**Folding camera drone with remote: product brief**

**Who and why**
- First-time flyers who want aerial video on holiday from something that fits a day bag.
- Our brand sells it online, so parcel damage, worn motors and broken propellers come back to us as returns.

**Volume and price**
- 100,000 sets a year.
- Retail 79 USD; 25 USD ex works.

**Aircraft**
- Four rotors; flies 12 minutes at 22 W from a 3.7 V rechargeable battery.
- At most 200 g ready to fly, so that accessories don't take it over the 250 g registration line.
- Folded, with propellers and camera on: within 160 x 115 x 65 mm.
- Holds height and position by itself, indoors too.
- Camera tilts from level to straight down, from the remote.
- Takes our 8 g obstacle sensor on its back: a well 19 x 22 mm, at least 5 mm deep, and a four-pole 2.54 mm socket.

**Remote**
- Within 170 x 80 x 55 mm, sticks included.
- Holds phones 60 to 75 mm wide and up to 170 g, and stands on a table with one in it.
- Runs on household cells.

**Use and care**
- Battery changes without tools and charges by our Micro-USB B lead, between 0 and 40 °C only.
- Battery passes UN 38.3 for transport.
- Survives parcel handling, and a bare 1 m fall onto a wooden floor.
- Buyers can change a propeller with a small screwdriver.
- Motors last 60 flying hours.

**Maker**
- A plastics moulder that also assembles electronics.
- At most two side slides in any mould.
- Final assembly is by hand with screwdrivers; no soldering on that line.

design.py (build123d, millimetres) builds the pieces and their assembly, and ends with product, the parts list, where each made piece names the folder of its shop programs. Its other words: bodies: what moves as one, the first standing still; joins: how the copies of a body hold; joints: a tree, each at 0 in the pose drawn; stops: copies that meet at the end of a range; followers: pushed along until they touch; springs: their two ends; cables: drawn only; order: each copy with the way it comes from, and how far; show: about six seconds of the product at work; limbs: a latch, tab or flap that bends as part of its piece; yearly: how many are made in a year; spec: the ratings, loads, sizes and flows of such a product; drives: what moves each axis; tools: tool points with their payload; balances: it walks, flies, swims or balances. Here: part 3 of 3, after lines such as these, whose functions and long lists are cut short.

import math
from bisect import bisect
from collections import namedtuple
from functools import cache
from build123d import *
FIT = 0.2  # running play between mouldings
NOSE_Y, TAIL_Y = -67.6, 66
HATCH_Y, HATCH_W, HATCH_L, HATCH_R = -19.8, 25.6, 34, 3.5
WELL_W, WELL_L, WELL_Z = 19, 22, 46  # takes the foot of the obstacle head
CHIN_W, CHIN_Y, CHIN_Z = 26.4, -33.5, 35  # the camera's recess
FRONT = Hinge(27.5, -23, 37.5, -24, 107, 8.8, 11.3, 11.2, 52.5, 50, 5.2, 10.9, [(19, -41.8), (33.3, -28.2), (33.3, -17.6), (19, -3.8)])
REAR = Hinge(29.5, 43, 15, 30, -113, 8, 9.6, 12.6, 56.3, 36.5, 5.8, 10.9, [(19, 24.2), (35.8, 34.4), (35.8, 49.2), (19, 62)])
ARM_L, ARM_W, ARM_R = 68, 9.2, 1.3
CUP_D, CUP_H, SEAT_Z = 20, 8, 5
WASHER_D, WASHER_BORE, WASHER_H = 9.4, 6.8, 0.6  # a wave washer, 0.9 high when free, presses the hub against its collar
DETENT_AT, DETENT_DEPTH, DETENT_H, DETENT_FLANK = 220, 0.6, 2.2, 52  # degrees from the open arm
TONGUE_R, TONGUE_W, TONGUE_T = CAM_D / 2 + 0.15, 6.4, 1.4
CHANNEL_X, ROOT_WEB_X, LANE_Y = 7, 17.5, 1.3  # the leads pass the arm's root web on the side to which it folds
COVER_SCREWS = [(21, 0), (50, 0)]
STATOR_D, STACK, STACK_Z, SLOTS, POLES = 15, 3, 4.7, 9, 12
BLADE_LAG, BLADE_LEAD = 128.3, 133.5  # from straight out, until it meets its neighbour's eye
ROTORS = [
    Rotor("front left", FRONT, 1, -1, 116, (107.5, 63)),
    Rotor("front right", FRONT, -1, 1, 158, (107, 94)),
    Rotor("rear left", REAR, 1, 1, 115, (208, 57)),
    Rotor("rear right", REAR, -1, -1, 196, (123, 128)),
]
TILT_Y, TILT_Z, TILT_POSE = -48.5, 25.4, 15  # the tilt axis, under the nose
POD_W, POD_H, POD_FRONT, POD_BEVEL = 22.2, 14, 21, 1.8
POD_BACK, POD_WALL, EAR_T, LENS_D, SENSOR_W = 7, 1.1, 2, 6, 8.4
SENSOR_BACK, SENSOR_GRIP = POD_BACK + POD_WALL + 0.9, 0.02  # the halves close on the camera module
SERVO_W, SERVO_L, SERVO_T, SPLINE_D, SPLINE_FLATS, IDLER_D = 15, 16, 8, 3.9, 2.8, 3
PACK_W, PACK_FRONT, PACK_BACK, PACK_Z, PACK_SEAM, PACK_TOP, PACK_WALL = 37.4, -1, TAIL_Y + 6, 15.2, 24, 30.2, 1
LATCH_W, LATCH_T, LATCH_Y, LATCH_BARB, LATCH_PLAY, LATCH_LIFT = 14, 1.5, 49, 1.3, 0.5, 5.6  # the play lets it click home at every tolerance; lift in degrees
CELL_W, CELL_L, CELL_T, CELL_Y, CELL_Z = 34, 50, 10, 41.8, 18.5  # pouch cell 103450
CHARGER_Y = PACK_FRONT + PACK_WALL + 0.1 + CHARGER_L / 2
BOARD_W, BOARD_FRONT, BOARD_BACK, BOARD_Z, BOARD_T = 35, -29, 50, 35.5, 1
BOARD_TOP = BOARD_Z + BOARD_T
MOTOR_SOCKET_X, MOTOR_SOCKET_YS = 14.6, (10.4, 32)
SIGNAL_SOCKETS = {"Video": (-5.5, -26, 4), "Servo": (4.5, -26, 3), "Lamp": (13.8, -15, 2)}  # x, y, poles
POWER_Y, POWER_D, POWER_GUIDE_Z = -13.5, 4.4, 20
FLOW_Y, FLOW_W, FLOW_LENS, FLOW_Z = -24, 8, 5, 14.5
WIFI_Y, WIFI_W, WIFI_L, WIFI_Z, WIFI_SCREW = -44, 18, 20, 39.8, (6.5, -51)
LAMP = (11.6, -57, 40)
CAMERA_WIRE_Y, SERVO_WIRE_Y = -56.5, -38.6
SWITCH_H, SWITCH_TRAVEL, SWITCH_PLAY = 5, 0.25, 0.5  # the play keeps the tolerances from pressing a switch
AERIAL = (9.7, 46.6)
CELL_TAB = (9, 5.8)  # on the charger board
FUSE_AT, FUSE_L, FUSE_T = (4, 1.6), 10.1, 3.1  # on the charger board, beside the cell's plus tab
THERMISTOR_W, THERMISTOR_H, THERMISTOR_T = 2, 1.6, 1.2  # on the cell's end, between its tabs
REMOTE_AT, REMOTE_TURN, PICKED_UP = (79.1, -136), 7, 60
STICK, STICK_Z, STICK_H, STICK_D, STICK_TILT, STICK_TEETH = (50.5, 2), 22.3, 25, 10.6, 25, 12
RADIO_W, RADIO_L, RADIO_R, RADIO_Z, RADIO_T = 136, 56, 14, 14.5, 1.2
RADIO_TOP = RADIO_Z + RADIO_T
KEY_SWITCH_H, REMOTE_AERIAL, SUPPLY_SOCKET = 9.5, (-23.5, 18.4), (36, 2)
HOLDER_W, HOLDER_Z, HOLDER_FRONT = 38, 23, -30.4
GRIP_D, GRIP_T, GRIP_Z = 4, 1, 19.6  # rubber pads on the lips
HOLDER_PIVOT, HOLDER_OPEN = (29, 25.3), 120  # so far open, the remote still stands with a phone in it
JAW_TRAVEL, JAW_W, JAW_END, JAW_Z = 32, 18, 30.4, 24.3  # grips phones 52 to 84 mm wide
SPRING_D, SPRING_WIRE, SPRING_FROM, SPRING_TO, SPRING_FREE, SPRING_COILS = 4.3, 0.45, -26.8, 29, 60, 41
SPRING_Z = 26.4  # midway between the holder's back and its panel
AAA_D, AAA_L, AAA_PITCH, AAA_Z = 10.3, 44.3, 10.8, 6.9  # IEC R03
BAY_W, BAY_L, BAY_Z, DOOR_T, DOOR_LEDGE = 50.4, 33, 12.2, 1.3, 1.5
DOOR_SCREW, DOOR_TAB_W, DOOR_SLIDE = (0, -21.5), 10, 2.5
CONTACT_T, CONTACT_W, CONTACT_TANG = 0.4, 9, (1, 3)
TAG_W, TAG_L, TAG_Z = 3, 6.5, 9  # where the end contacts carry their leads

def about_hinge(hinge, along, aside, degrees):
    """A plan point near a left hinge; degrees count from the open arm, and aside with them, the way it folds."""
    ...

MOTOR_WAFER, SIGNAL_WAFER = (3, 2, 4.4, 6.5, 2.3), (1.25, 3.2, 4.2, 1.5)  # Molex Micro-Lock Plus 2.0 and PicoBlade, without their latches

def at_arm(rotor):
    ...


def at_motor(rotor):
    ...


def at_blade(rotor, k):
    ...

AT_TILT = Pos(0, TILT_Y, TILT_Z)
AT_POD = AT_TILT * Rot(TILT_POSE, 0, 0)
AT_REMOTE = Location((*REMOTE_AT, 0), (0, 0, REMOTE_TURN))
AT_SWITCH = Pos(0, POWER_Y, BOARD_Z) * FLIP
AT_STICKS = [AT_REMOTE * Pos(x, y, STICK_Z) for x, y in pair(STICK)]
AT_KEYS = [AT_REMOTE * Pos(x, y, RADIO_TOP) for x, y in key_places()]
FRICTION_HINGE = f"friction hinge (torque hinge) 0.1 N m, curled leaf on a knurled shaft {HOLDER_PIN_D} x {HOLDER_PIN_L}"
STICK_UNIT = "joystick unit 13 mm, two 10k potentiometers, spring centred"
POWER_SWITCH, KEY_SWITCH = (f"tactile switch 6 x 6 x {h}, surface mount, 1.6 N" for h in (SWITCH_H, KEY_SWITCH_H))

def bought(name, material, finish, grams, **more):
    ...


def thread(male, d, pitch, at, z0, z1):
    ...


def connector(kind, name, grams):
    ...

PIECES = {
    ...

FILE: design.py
    "Wave washer": bought(f"wave spring washer {WASHER_BORE} x {WASHER_D} x 0.15, three waves, 15 N", "spring steel", "steel", 0.04, flexible=True),
    "Lamp": {"bought": "LED 3", "finish": "clear"},
    "Pouch cell": bought("lithium polymer pouch cell 103450, 3.7 V, 1800 mAh, 15 C, with tabs", "foil pouch, lithium polymer", "silver foil", 35),
    "Battery plug": bought("battery blade connector, two poles, 15 A, board plug", "PA6 and brass", "black plastic", 1.1),
    "Pack socket": bought("battery blade connector, two poles, 15 A, board socket", "PA6 and brass", "black plastic", 0.7),
    "USB socket": bought("Micro-USB B board socket", "stainless steel", "steel", 0.2),
    "Pack fuse": bought(f"surface-mount fuse 20 A, at most 4 milliohms, {FUSE_L} x {FUSE_T} x {FUSE_T}", "ceramic", "white plastic", 0.25),
    "Thermistor": bought(f"NTC thermistor 10k, insulated head {THERMISTOR_W} x {THERMISTOR_H} x {THERMISTOR_T}, with leads", "epoxy", "black plastic", 0.007),
    "Head socket": bought("socket strip 1 x 4, 2.54 mm", "PBT", "black plastic", 0.3),
    **connector("Motor", "Molex Micro-Lock Plus 2.0 three-pole 4.7 A", 0.2),
    **connector("Video", "PicoBlade four-pole 1 A", 0.06),
    **connector("Servo", "PicoBlade three-pole 1 A", 0.05),
    **connector("Lamp", "PicoBlade two-pole 1 A", 0.04),
    **connector("Supply", "PicoBlade two-pole 1 A", 0.04),
    "Power switch": bought(POWER_SWITCH, "PA6", "black plastic", 0.25),
    "Power switch stem": bought(POWER_SWITCH, "acetal", "grey plastic", 0.03),
    "Key switch": bought(KEY_SWITCH, "PA6", "black plastic", 0.25),
    "Key switch stem": bought(KEY_SWITCH, "acetal", "grey plastic", 0.09),
    "Stick frame": bought(STICK_UNIT, "steel and plastic", "steel", 2.5),
    "Stick yoke": bought(STICK_UNIT, "acetal", "white plastic", 0.2),
    "Stick lever": bought(STICK_UNIT, "acetal", "black plastic", 0.4),
    "AAA cell": {"bought": "CELL AAA", "grams": 11.5},
    "Plus contact": bought("AAA battery contact plate, plus, clip-on, with lead", "spring steel", "nickel", 0.4),
    "Minus contact": bought("AAA battery contact with conical spring, clip-on, with lead", "spring steel", "nickel", 0.5, flexible=True),
    "Left link contact": bought("AAA battery contact pair, plate and conical spring, left hand", "spring steel", "nickel", 0.7, flexible=True),
    "Right link contact": bought("AAA battery contact pair, plate and conical spring, right hand", "spring steel", "nickel", 0.7, flexible=True),
    "Holder pin": bought(FRICTION_HINGE, "hardened steel", "steel", 0.55),
    "Hinge leaf": bought(FRICTION_HINGE, "spring steel", "blackened steel", 0.5),
    "Grip pad": {"bought": f"FOOT {GRIP_D}x{GRIP_T}"},
    "Blade screw": bought("wafer head screw M1.6 x 3.5, cross recess, thread-locked", "steel", "steel", 0.12, threads=[thread(True, 1.6, 0.35, (0, 0), 0, -3.5)]),
    "Door screw": bought("countersunk tapping screw 1.7 x 6, cross recess", "steel", "blackened steel", 0.12, threads=[thread(True, 1.7, -0.64, (0, 0), -0.8, -6)]),
    "Motor screw": bought("pan head screw ISO 7045 M1.6 x 3, with nylon patch", "steel", "zinc steel", 0.11, threads=[thread(True, 1.6, 0.35, (0, 0), 0, -3)]),
    "Case screw": {"bought": "TAPPING 1.7x8"},
    **{name: {"bought": "TAPPING 1.7x6"} for name in ("Shell screw", "Pivot screw")},
    **{name: {"bought": "TAPPING 1.7x5"} for name in ("Board screw", "Bracket screw", "Remote board screw", "Hinge screw")},
    **{name: {"bought": "TAPPING 1.4x4"} for name in ("Cover screw", "Module screw", "Holder screw")},
    "Pod screw": {"bought": "TAPPING 1.4x5"},
}
REMOTE_PIECES = ["Remote bottom", "Remote top", "Remote board", "Key switch", "Stick frame", "Plus contact", "Left link contact", "Right link contact", "Minus contact", "AAA cell", "Cell door", "Door screw",
                 "Supply socket", "Supply plug", "Hinge leaf", "Hinge screw", "Remote board screw", "Case screw"]


def copies(name, count, first=1):
    return [f"{name}-{k}" for k in range(first, first + count)]


def point(place, x=0, y=0, z=0):
    return [round(v, 3) for v in (place * Pos(x, y, z)).position]


def way(place, x=0, y=0, z=0):
    return [round(a - b, 3) for a, b in zip(point(place, x, y, z), point(place))]


def hinge(name, on, at, axis, **more):
    return {"name": name, "type": "hinge", "on": on, "moves": name, "at": at, "axis": axis, **more}


def slide(name, on, at, axis, travel, **more):
    return {"name": name, "type": "slide", "on": on, "moves": name, "at": at, "axis": axis, "range": [0, travel], **more}


def put(pieces, source=None, travel=30, **more):
    return {"put": [pieces] if isinstance(pieces, str) else pieces, **({"from": source, "travel": travel} if source else {}), **more}


def turn_to(heading, now):
    return round((heading - now + 180) % 360 - 180)


ABOVE, BELOW = [0, 0, 1], [0, 0, -1]
bodies, joints, joins, stops, drives, limbs, followers, cables, arm_groups, blade_steps = {"fuselage": ["Lower shell-1"]}, [], [], [], [], [], [], [], [], []
SPREAD, STOWED, FOLDED = {}, {}, {}

for n, r in enumerate(ROTORS):
    arm_name, rotor_name, h = f"{r.name} arm", f"{r.name} rotor", r.hinge
    arm_copy, count = f"{arm_name.capitalize()}-1", sum(other.hand == r.hand for other in ROTORS[:n])
    blades = copies("Blade A" if r.hand > 0 else "Blade B", 2, 2 * count + 1)
    fixed = [f"Motor base-{n + 1}", f"Motor stator-{n + 1}", f"Motor windings-{n + 1}", *copies("Motor bearing", 2, 2 * n + 1)]
    turning = [f"Motor bell-{n + 1}", f"Motor magnets-{n + 1}"]
    motor_screws, cover_screws, blade_screws = copies("Motor screw", 3, 3 * n + 1), copies("Cover screw", 2, 2 * n + 1), copies("Blade screw", 2, 2 * n + 1)
    feet = [f"Foot-{n + 1}"] if h is FRONT else []
    bodies[arm_name] = [arm_copy, f"Arm cover-{n + 1}", *fixed, *motor_screws, *cover_screws, *feet]
    bodies[rotor_name] = [*turning, *blade_screws]
    joins += [[f, arm_copy, "press"] for f in feet]
    # stowed, the posts stand across the arm and both blades trail along it, a little outward
    along = (h.angle if r.side > 0 else 180 - h.angle) + 180
    outward = -math.copysign(1, h.fold) * r.side
    stow = turn_to(along + 90, r.posts)
    STOWED[rotor_name] = stow
    for k, blade in enumerate(blades):
        name = f"{r.name} blade {k + 1}"
        bodies[name] = [blade]
        SPREAD[name] = turn_to(r.posts + 180 * k, r.blades[k])
        swing = sorted((SPREAD[name] - r.hand * BLADE_LAG, SPREAD[name] + r.hand * BLADE_LEAD))
        neighbour = {f"{r.name} blade {2 - k}": turn_to(r.posts + 180 * (1 - k), r.blades[1 - k])}
        joints.append(hinge(name, rotor_name, point(at_blade(r, k)), ABOVE, range=swing, after=neighbour, holds_by="load"))
        STOWED[name] = SPREAD[name] + turn_to(along - outward * 8 - stow, r.posts + 180 * k)
    FOLDED[arm_name] = abs(h.fold)
    joints.append(hinge(rotor_name, arm_name, point(at_motor(r)), [0, 0, r.hand]))
    STOWED[rotor_name] *= r.hand
    joints.append(hinge(arm_name, "fuselage", point(at_arm(r)), [0, 0, math.copysign(1, h.fold) * r.side], range=[0, abs(h.fold)], holds_by=[f"{r.name} detent", arm_copy]))
    stops += [{"joint": arm_name, "at": at, "between": [arm_copy, "Upper shell-1"]} for at in (0, abs(h.fold))]
    # two blades hover at 10,400 rpm and 3.6 mN m; at 3.3 A the four rotors lift 1.6 times the aircraft's weight
    drives.append({"joint": rotor_name, "by": [fixed[1], turning[0]], "rated": 0.004, "peak": 0.0058, "speed": 78000, "brake": False})
    x, y = about_hinge(h, TONGUE_R + TONGUE_T / 2, 0, DETENT_AT)
    x, reach = r.side * x, TONGUE_W / 2 + 0.4
    out = Vector(x - r.side * h.x, y - h.y, 0).normalized()
    limbs.append({"name": f"{r.name} detent", "of": "Upper shell-1", "box": [[x - 1.7, y - reach, h.floor], [x + 1.7, y + reach, h.floor + h.tongue]],
                  "at": [x, y, h.floor + h.tongue], "axis": [out.Y, -out.X, 0], "range": [0, 4.5]})
    followers.append({"joint": f"{r.name} detent", "between": [f"{r.name} detent", arm_copy], "toward": -1})
    arm_groups.append({"group": arm_name, "steps": [put(arm_copy), put([*fixed, *turning], ABOVE, 15), put(motor_screws, BELOW, 10), put(f"Arm cover-{n + 1}", BELOW, 45),
                                                    put(cover_screws, BELOW, 8), *(put(f, BELOW, 6) for f in feet)]})
    lower_first = blades if r.name != "rear right" else blades[::-1]
    blade_steps += [put(lower_first[0], ABOVE, 10), put(lower_first[1], ABOVE, 10), put(blade_screws, ABOVE, 8)]

for joint in joints:  # the blades are laid back first; the rear arms fold before the front ones
    if joint["name"] in FOLDED:
        side = joint["name"].split()[1]
        joint["after"] = {k: v for k, v in STOWED.items() if side in k and (joint["name"].startswith("front") or k.startswith("rear"))}
        if joint["name"].startswith("front"):
            joint["after"][f"rear {side} arm"] = abs(REAR.fold)

bodies["camera"] = ["Pod top-1", "Pod bottom-1", "Camera module-1", "Servo output-1", *copies("Pod screw", 2)]
joints.append(hinge("camera", "fuselage", point(AT_TILT), [1, 0, 0], range=[-TILT_POSE, 90 - TILT_POSE]))
drives.append({"joint": "camera", "by": ["Servo case-1", "Servo output-1"], "rated": 0.007, "peak": 0.02, "speed": 60, "brake": False})

bodies["power button"], bodies["power switch"] = ["Power button-1"], ["Power switch stem-1"]
joints.append(slide("power button", "fuselage", [0, POWER_Y, POWER_GUIDE_Z], ABOVE, SWITCH_PLAY + SWITCH_TRAVEL))
joints.append(slide("power switch", "fuselage", point(AT_SWITCH, z=SWITCH_H), ABOVE, SWITCH_TRAVEL))
followers.append({"joint": "power switch", "between": ["Power switch stem-1", "Power button-1"], "toward": -1})
stops.append({"joint": "power button", "at": 0, "between": ["Power button-1", "Lower shell-1"]})

bodies["battery"] = ["Pack tray-1", "Pack lid-1", "Pouch cell-1", "Charger board-1", "Pack socket-1", "USB socket-1", "Pack fuse-1", "Thermistor-1"]
limbs.append({"name": "battery latch", "of": "Pack tray-1", "box": [[-LATCH_W / 2 - 0.4, LATCH_Y + 0.5, PACK_Z - 2.5], [LATCH_W / 2 + 0.4, PACK_BACK + 0.5, PACK_Z + LATCH_T + 0.2]],
              "at": [0, LATCH_Y + 0.5, PACK_Z + LATCH_T / 2], "axis": [1, 0, 0], "range": [0, LATCH_LIFT]})
joints.append(slide("battery", "fuselage", [0, TAIL_Y, PACK_SEAM], [0, 1, 0], TAIL_Y - PACK_FRONT + 3, comes_out=True, after={"battery latch": LATCH_LIFT}, holds_by=["battery latch", "Lower shell-1"]))

ACROSS, AWAY = way(AT_REMOTE, x=1), way(AT_REMOTE, y=1)
COUNTS = {"Key switch": 9, "Stick frame": 2, "AAA cell": 3, "Hinge leaf": 2, "Hinge screw": 2, "Remote board screw": 4, "Case screw": 4}
bodies["remote"] = [c for name in REMOTE_PIECES for c in copies(name, COUNTS.get(name, 1))]
joints.append(slide("remote", "fuselage", point(AT_REMOTE), ABOVE, PICKED_UP, loose=True))  # only radio joins it to the aircraft
KEY_NAMES = ["camera up", "flip", "camera down", "flight mode", "photo", "speed and stop", "video", "take-off", "remote power"]
CAPS = [*copies("Key", 8), "Power key-1"]
for n, (name, cap, place) in enumerate(zip(KEY_NAMES, CAPS, AT_KEYS), 1):  # a key keeps no setting: its switch's dome pushes it back
    bodies[f"{name} key"] = [cap, f"Key switch stem-{n}"]
    joints.append(slide(f"{name} key", "remote", point(place, z=KEY_SWITCH_H), BELOW, SWITCH_TRAVEL, holds_by=[f"Key switch-{n}", f"Key switch stem-{n}"]))
    joins.append([f"Key switch-{n}", "Remote board-1", "solder"])

for n, (fore, side) in enumerate((("pitch stick", "roll stick"), ("climb stick", "yaw stick")), 1):  # a stick keeps no setting: its unit's springs centre it
    bodies[fore], bodies[side] = [f"Stick yoke-{n}"], [f"Stick lever-{n}", f"Stick-{n}"]
    joints.append(hinge(fore, "remote", point(AT_STICKS[n - 1]), ACROSS, range=[-STICK_TILT, STICK_TILT], holds_by=[f"Stick frame-{n}", f"Stick yoke-{n}"]))
    joints.append(hinge(side, fore, point(AT_STICKS[n - 1]), AWAY, range=[-STICK_TILT, STICK_TILT], holds_by=[f"Stick yoke-{n}", f"Stick lever-{n}"]))
    joins += [[f"Stick-{n}", f"Stick lever-{n}", "press"], [f"Stick frame-{n}", "Remote board-1", "solder"]]
bodies["phone holder"] = ["Holder panel-1", "Holder back-1", "Holder spring-1", *copies("Holder pin", 2), *copies("Holder screw", 4), *copies("Grip pad", 2)]
bodies["phone jaw"] = ["Holder jaw-1", *copies("Grip pad", 2, 3)]
joints.append(hinge("phone holder", "remote", point(AT_REMOTE, 0, *HOLDER_PIVOT), way(AT_REMOTE, x=-1), range=[0, HOLDER_OPEN], holds_by=["Hinge leaf-1", "Holder pin-1"]))  # both hinges brake it alike
joints.append(slide("phone jaw", "phone holder", point(AT_REMOTE, 0, HOLDER_FRONT, JAW_Z), way(AT_REMOTE, y=-1), JAW_TRAVEL, after={"phone holder": HOLDER_OPEN}))
stops += [{"joint": "phone holder", "at": HOLDER_OPEN, "between": ["Holder panel-1", "Remote top-1"]},
          {"joint": "phone jaw", "at": 0, "between": ["Holder jaw-1", "Holder panel-1"]}, {"joint": "phone jaw", "at": JAW_TRAVEL, "between": ["Holder jaw-1", "Holder back-1"]}]

CONTACTS = ["Plus contact-1", "Left link contact-1", "Right link contact-1", "Minus contact-1"]
SOCKETS = [*copies("Motor socket", 4), *(f"{name} socket-1" for name in SIGNAL_SOCKETS)]
PLUGS = [name.replace("socket", "plug") for name in SOCKETS]
joins += [
    ["Hatch-1", "Upper shell-1", "snap"], ["Flow camera-1", "Lower shell-1", "glue"],
    ["Pack lid-1", "Pack tray-1", "weld"],  # ultrasonic
    ["Heat sink-1", "Video module-1", "glue"], ["Battery plug-1", "Battery tunnel-1", "press"],
    ["Barometer foam-1", "Flight board-1", "glue"],  # at its rim, clear of the sensor's port
    ["Pouch cell-1", "Pack tray-1", "glue"],  # double-sided tape
    ["Thermistor-1", "Pouch cell-1", "glue"],
    *([c, "Lower shell-1", "press"] for c in copies("Foot", 2, 3)), *([c, "Lower shell-1", "glue"] for c in copies("Lamp", 2)),
    *([c, "Flight board-1", "solder"] for c in (*SOCKETS, "Head socket-1", "Battery plug-1", "Power switch-1")),
    *([p, s, "press"] for p, s in zip(PLUGS, SOCKETS)),  # each plug has a friction lock, and is pulled by hand
    *([c, "Charger board-1", "solder"] for c in ("Pack socket-1", "USB socket-1", "Pack fuse-1")),
    ["Supply socket-1", "Remote board-1", "solder"], ["Supply plug-1", "Supply socket-1", "press"],
    *([c, "Remote bottom-1", "clamp"] for c in CONTACTS[::3]), *([c, "Remote bottom-1", "press"] for c in CONTACTS[1:3]), *([c, "Holder panel-1", "press"] for c in copies("Holder pin", 2)),
    *([c, lip, "glue"] for c, lip in zip(copies("Grip pad", 4), ("Holder back-1", "Holder back-1", "Holder jaw-1", "Holder jaw-1"))),  # self-adhesive
]

# Supply: the pack's 3.7 V (14 A peak) reaches the flight board through a 20 A fuse and the blade connector, and feeds there the four three-phase
# bridges, the servo (0.2 A) and the video module (0.3 A). Each bridge has a commutation chip and a shunt, by which the chip holds it to
# 3.3 A on a full cell too, and shuts it when its rotor is blocked. A 3.0 V regulator (0.25 A) feeds the flight controller, inertial
# unit, barometer and radio. Each motor has three 24 AWG leads to its own 4.7 A socket; the servo, the lamps and the video module have
# a socket each; both cameras hang on the video module by flat cables. The remote's stop key makes the controller shut all bridges, and a watchdog chip shuts them if the controller sends it no pulse for 0.1 s;
# pulling the pack is the hard disconnect. The remote runs on three AAA cells (4.5 V, 40 mA), whose leads end in a plug.


def cable(d, finish, *legs):
    """Each leg: a body, the place of its frame, and points with the cable's heading there."""
    cables.append({"d": d, "finish": f"{finish} plastic", "through": [[body, point(place, *p), way(place, *Vector(v).normalized())] for body, place, points in legs for p, v in points]})


HERE, AFT, AHEAD, INWARD = Location(), (0, 1, 0), (0, -1, 0), (-1, 0, 0)
for r in ROTORS:
    h, flip = r.hinge, math.copysign(1, r.hinge.fold) * r.side
    for k, colour in zip((-1, 0, 1), ("red", "black", "white")):
        lane, level, socket_y = 2.3 * flip, 4.1 - 1.1 * k, MOTOR_SOCKET_YS[h is REAR] + k * MOTOR_WAFER[1]
        aside, low = 1.1 * k * flip, level - 1.3
        z = h.floor + FIT + level + 0.6
        in_arm = [((ARM_L - 6, aside, SEAT_Z + STACK_Z - 0.9), BELOW), ((ARM_L - 6, aside, 5), BELOW), ((ARM_L - 9, aside, 2.4), INWARD), ((ARM_L - 11, aside, 2.6), INWARD),
                  ((COVER_SCREWS[1][0] + 1.5, lane, level), INWARD), ((ROOT_WEB_X, lane, level), INWARD), ((CHANNEL_X + 1, lane, low), INWARD), ((3.75, 3.75 * flip, low), (-1, flip, 0)), ((2.2, 5.1 * flip, level - 0.5), (-1, 0.55 * flip, 0.6))]
        if h is FRONT:  # round the hub, where the leads have their slack, and along the wall
            inside = [((20.8, -14.3, z), (-0.7, 0.7, 0)), ((19.2, -6, z), AFT), ((19.4, socket_y - 5, z + 3), (0, 1, 0.6)), ((MOTOR_SOCKET_X + 3, socket_y, 47.8), INWARD)]
        else:
            inside = [((24.6, 35.8, z), (-1, -0.2, 0.2)), ((21.2, 32 + 1.1 * k, 29), ABOVE), ((20.9, socket_y, 44), ABOVE), ((MOTOR_SOCKET_X + 3.2, socket_y, 47.8), INWARD)]
        inside.append(((MOTOR_SOCKET_X, socket_y, BOARD_TOP + MOTOR_WAFER[3] + 1.5), BELOW))
        handed = lambda p: (r.side * Vector(p).X, Vector(p).Y, Vector(p).Z)
        cable(1, colour, (f"{r.name} arm", at_arm(r), in_arm), ("fuselage", HERE, [(handed(p), handed(v)) for p, v in inside]))

PLUG_TOP, MODULE_BACK = BOARD_TOP + SIGNAL_WAFER[2] + 1.5, WIFI_Y + WIFI_L / 2
x, y, _ = SIGNAL_SOCKETS["Servo"]
for k, colour in zip((-1, 0, 1), ("red", "black", "white")):
    lane, pole = 1.5 + k * 0.7, x + k * SIGNAL_WAFER[0]
    cable(0.6, colour, ("fuselage", HERE, [((lane, SERVO_WIRE_Y, TILT_Z + SERVO_T / 2), ABOVE), ((lane, SERVO_WIRE_Y, CHIN_Z + 0.8), ABOVE), ((lane + 0.5, SERVO_WIRE_Y + 2.4, 38.2), AFT),
                                           ((pole, y - 4.4, 41.6), (0, 0.1, 1)), ((pole, y - 2.15, PLUG_TOP + 2.1), AFT), ((pole, y, PLUG_TOP), BELOW)]))
x, y, _ = SIGNAL_SOCKETS["Video"]
for k, colour in zip((-1.5, -0.5, 0.5, 1.5), ("red", "black", "yellow", "white")):
    pole = x + k * SIGNAL_WAFER[0]
    cable(0.6, colour, ("fuselage", HERE, [((pole, MODULE_BACK, WIFI_Z + 0.4), AFT), ((pole, y - 4.4, PLUG_TOP + 0.3), (0, 0.3, 1)), ((pole, y - 2.1, PLUG_TOP + 2.1), AFT), ((pole, y, PLUG_TOP), BELOW)]))
cable(0.2, "orange", ("fuselage", HERE, [((-1, FLOW_Y - 2, FLOW_Z + 3.5), ABOVE), ((-1, BOARD_FRONT - 1.6, 32), ABOVE), ((-1, BOARD_FRONT - 1.6, 37.5), ABOVE), ((-1, MODULE_BACK, WIFI_Z + 0.4), AHEAD)]))
cable(0.2, "orange", ("camera", AT_POD, [((0, -SENSOR_BACK, 0.5), AFT), ((0, -POD_BACK - 0.1, 0.5), AFT), ((0, -POD_BACK + 0.9, 1.5), ABOVE)]),
      ("fuselage", HERE, [((0, CAMERA_WIRE_Y + 0.6, CHIN_Z), (0, -0.3, 1)), ((0, CAMERA_WIRE_Y - 3.5, 41), ABOVE), ((0, CAMERA_WIRE_Y + 3.5, 46), AFT),
                          ((0, WIFI_Y - 5.5, 44), BELOW), ((0, WIFI_Y - 8, WIFI_Z + 0.8), BELOW)]))  # the loop in the nose pays out as the camera tilts
x, y, _ = SIGNAL_SOCKETS["Lamp"]
for side in (1, -1):
    for k, colour in ((-1, "red"), (1, "black")):
        over = [((-11 + k * 0.4, -46, 45), (0.2, 1, 0.7)), ((-5, -40.5 - k * 0.4, 48.6), (1, 0.15, 0)), ((7, -39 - k * 0.4, 48.6), (1, 0.3, 0))] if side < 0 else [((11.8 + k * 0.4, -42, 41), AFT)]
        cable(0.6, colour, ("fuselage", HERE, [((side * LAMP[0] + k * 1.27, LAMP[1] + 4, LAMP[2]), AFT), *over, ((12.6 + k * 0.4, -27, 42.6 - side * 0.5), AFT),
                                               ((x - side * 0.4, y + k * 0.62 - 2.6, PLUG_TOP + 2.6), AFT), ((x - side * 0.4, y + k * 0.62, PLUG_TOP), BELOW)]))
cable(0.8, "grey", ("fuselage", HERE, [((-8, WIFI_Y + 2, WIFI_Z + 0.8), ABOVE), ((-8, WIFI_Y + 6, 48), AFT), ((-13, -25, 47.5), AFT), ((-13, -12, 47.5), AFT)]))  # Wi-Fi aerial, free at its end
cable(0.8, "grey", ("fuselage", HERE, [((*AERIAL, BOARD_TOP), ABOVE), ((*AERIAL, 44), ABOVE), ((AERIAL[0], 42, 49), AHEAD), ((AERIAL[0], 22, 49), AHEAD)]))  # radio aerial, free at its end
for x, colour in ((-CELL_TAB[0], "black"), (CELL_TAB[0], "red")):
    cable(0.3, colour, ("battery", HERE, [((x, CELL_Y - CELL_L / 2, PACK_SEAM + 2), AHEAD), ((x, CHARGER_Y + CELL_TAB[1], PACK_SEAM), BELOW)]))
for x in (-0.5, 0.5):  # the thermistor's leads
    cable(0.3, "black", ("battery", HERE, [((x, CELL_Y - CELL_L / 2 - THERMISTOR_T, PACK_SEAM + 2), AHEAD), ((x, CHARGER_Y + CELL_TAB[1], PACK_SEAM), BELOW)]))
x, y = SUPPLY_SOCKET  # the cells' leads are long enough for the case's halves to lie side by side
for side, colour, slack in ((1, "red", [((44, -20, 5), (1, -0.3, 0)), ((57, -5, 4), AFT), ((48, 12, 4), INWARD)]),
                            (-1, "black", [((-37, 4, 6), AHEAD), ((-26, -26, 6), (1, -0.2, 0)), ((24, -26, 6), (1, 0.2, 0)), ((x - 2, y - 9, 4.5), AFT)])):
    cable(0.8, colour, ("remote", AT_REMOTE, [((side * (BAY_W / 2 + TAG_L), -side * AAA_PITCH, TAG_Z - CONTACT_T / 2), (side, 0, 0)), *slack,
                                              ((x + side * SIGNAL_WAFER[0] / 2, y, RADIO_Z - SIGNAL_WAFER[2] - 1.5), ABOVE)]))
cable(0.8, "grey", ("remote", AT_REMOTE, [((*REMOTE_AERIAL, RADIO_TOP), ABOVE), ((-24, 24, 19), (-0.3, 1, 0)), ((-29, 28, 19), INWARD), ((-46, 28, 19), INWARD)]))  # the remote's aerial, free at its end

POD_UP, POD_DOWN = way(AT_POD, z=1), way(AT_POD, z=-1)
order = [
    put("Lower shell-1"), put(copies("Foot", 2, 3), BELOW, 6),
    {"group": "camera", "steps": [put("Servo bracket-1"), put(["Servo case-1", "Servo output-1"], ABOVE, 20), put("Pod bottom-1", POD_DOWN, 15), put("Camera module-1", POD_UP, 20),
                                  put("Pod top-1", POD_UP, 20), put(copies("Pod screw", 2), POD_DOWN, 12)]},
    put("@camera", BELOW, 35), put(copies("Bracket screw", 2), ABOVE, 10),
    put(["Flow camera-1", "Power button-1"], ABOVE, 35), put(copies("Lamp", 2), ABOVE, 10), put("Nose window-1", ABOVE, 10),
    put("Video module-1", ABOVE, 10), put(copies("Module screw", 2), ABOVE, 10), put("Heat sink-1", ABOVE, 10),
    put("Battery tunnel-1", ABOVE), put(copies("Shell screw", 2, 3), BELOW, 12),
    {"group": "flight board", "steps": [put("Flight board-1"), put([*SOCKETS, "Head socket-1"], ABOVE, 10), put("Battery plug-1", BELOW, 10), put(["Power switch-1", "Power switch stem-1"], BELOW, 10),
                                        put("Barometer foam-1", ABOVE, 10)]},
    put("@flight board", ABOVE, 20), put(copies("Board screw", 6), ABOVE, 15),
    put(copies("Wave washer", 4), ABOVE, 25), *arm_groups, *(put(f"@{group['group']}", ABOVE, 40) for group in arm_groups),
    put(PLUGS, ABOVE, 10),  # each plug comes on its leads
    put("Upper shell-1", ABOVE, 45), put(copies("Pivot screw", 4), BELOW, 25), put(copies("Shell screw", 2), BELOW, 35), put("Hatch-1", ABOVE, 12), *blade_steps,
    {"group": "battery", "steps": [put("Pack tray-1"), put("Pouch cell-1", ABOVE, 12), put("Thermistor-1", ABOVE, 12), put("Charger board-1", ABOVE, 8), put(["Pack socket-1", "USB socket-1", "Pack fuse-1"], ABOVE, 8), put("Pack lid-1", ABOVE, 15)]},
    put("@battery", [0, 1, 0], 75),
    {"group": "radio board", "steps": [
        put("Remote board-1"), *(put([f"Key switch-{n}", f"Key switch stem-{n}"], ABOVE, 10) for n in range(1, 10)),
        *(put([f"Stick frame-{n}", f"Stick yoke-{n}", f"Stick lever-{n}"], ABOVE, 10) for n in (1, 2)), put(copies("Stick", 2), ABOVE, 25), put("Supply socket-1", BELOW, 10)]},
    {"group": "phone holder", "steps": [put("Holder panel-1"), put("Holder jaw-1", BELOW, 12), put("Holder spring-1", BELOW, 10), put("Holder back-1", BELOW, 10), put(copies("Holder screw", 4), BELOW, 10),
                                        put(copies("Grip pad", 2), way(AT_REMOTE, y=-1), 5), put(copies("Grip pad", 2, 3), AWAY, 5)]},
    {"group": "remote bottom", "steps": [put("Remote bottom-1"), put(CONTACTS[1:3], BELOW, 16), put(CONTACTS[::3], ABOVE, 14)]},
    {"group": "remote", "steps": [
        put("Remote top-1"), put("@phone holder", ABOVE, 15), put(["Holder pin-1", "Hinge leaf-1"], ACROSS, 9), put(["Holder pin-2", "Hinge leaf-2"], way(AT_REMOTE, x=-1), 9),
        put(copies("Hinge screw", 2), BELOW, 12),
        put(CAPS, BELOW, 20), put("@radio board", BELOW, 40), put(copies("Remote board screw", 4), BELOW, 10), put("Supply plug-1", BELOW, 10), put("@remote bottom", BELOW, 30), put(copies("Case screw", 4), BELOW, 25),
        put(copies("AAA cell", 3), BELOW, 15), put("Cell door-1", path=[way(AT_REMOTE, y=-DOOR_SLIDE + 0.1), [0, 0, -8]]), put("Door screw-1", BELOW, 10)]},
    put("@remote", ABOVE, PICKED_UP),
]


def spin(turns):
    return {f"{r.name} rotor": 360 * turns for r in ROTORS}


def fold(end, shut):
    return {"move": {name: angle * shut for name, angle in FOLDED.items() if name.startswith(end)}, "seconds": 0.5}


product = {
    "name": "Folding camera quadcopter with remote",
    "yearly": 100000,
    "pieces": PIECES,
    "bodies": bodies,
    "joins": joins,
    "joints": joints,
    "stops": stops,
    "limbs": limbs,
    "followers": followers,
    "drives": drives,
    "tools": [{"on": "Pod top-1", "at": point(AT_POD, y=-POD_FRONT), "payload_kg": 0},
              {"on": "Upper shell-1", "at": [0, HATCH_Y, WELL_Z], "payload_kg": 0.008}],  # the camera's lens; the seat of the obstacle head, which isn't fitted
    "balances": True,
    "springs": [{"copy": "Holder spring-1", "from": ["phone holder", point(AT_REMOTE, 0, SPRING_FROM, SPRING_Z)], "to": ["phone jaw", point(AT_REMOTE, 0, SPRING_TO, SPRING_Z)]}],
    "cables": cables,
    "order": order,
    "show": [
        {"move": SPREAD, "seconds": 0.5},
        {"move": {**spin(4), "climb stick": -STICK_TILT, "roll stick": STICK_TILT, "camera": 90 - TILT_POSE}, "seconds": 1.3, "steady": True},
        {"move": {**spin(8), "climb stick": 0, "roll stick": 0, "camera": -TILT_POSE}, "seconds": 1.3, "steady": True},
        {"move": {**STOWED, **{name: turns + STOWED[name] for name, turns in spin(8).items()}}, "seconds": 0.6},
        fold("rear", True), fold("front", True),
        {"move": {"phone holder": HOLDER_OPEN}, "seconds": 0.4},
        {"move": {"phone jaw": JAW_TRAVEL}, "seconds": 0.3},
        {"move": {"phone jaw": 0}, "seconds": 0.2},
        {"move": {"phone holder": 0}, "seconds": 0.4},
        fold("front", False), fold("rear", False),
    ],
    "spec": {"grams": 280, "volts": 3.7, "watts": 22, "run_hours": 0.2},
}
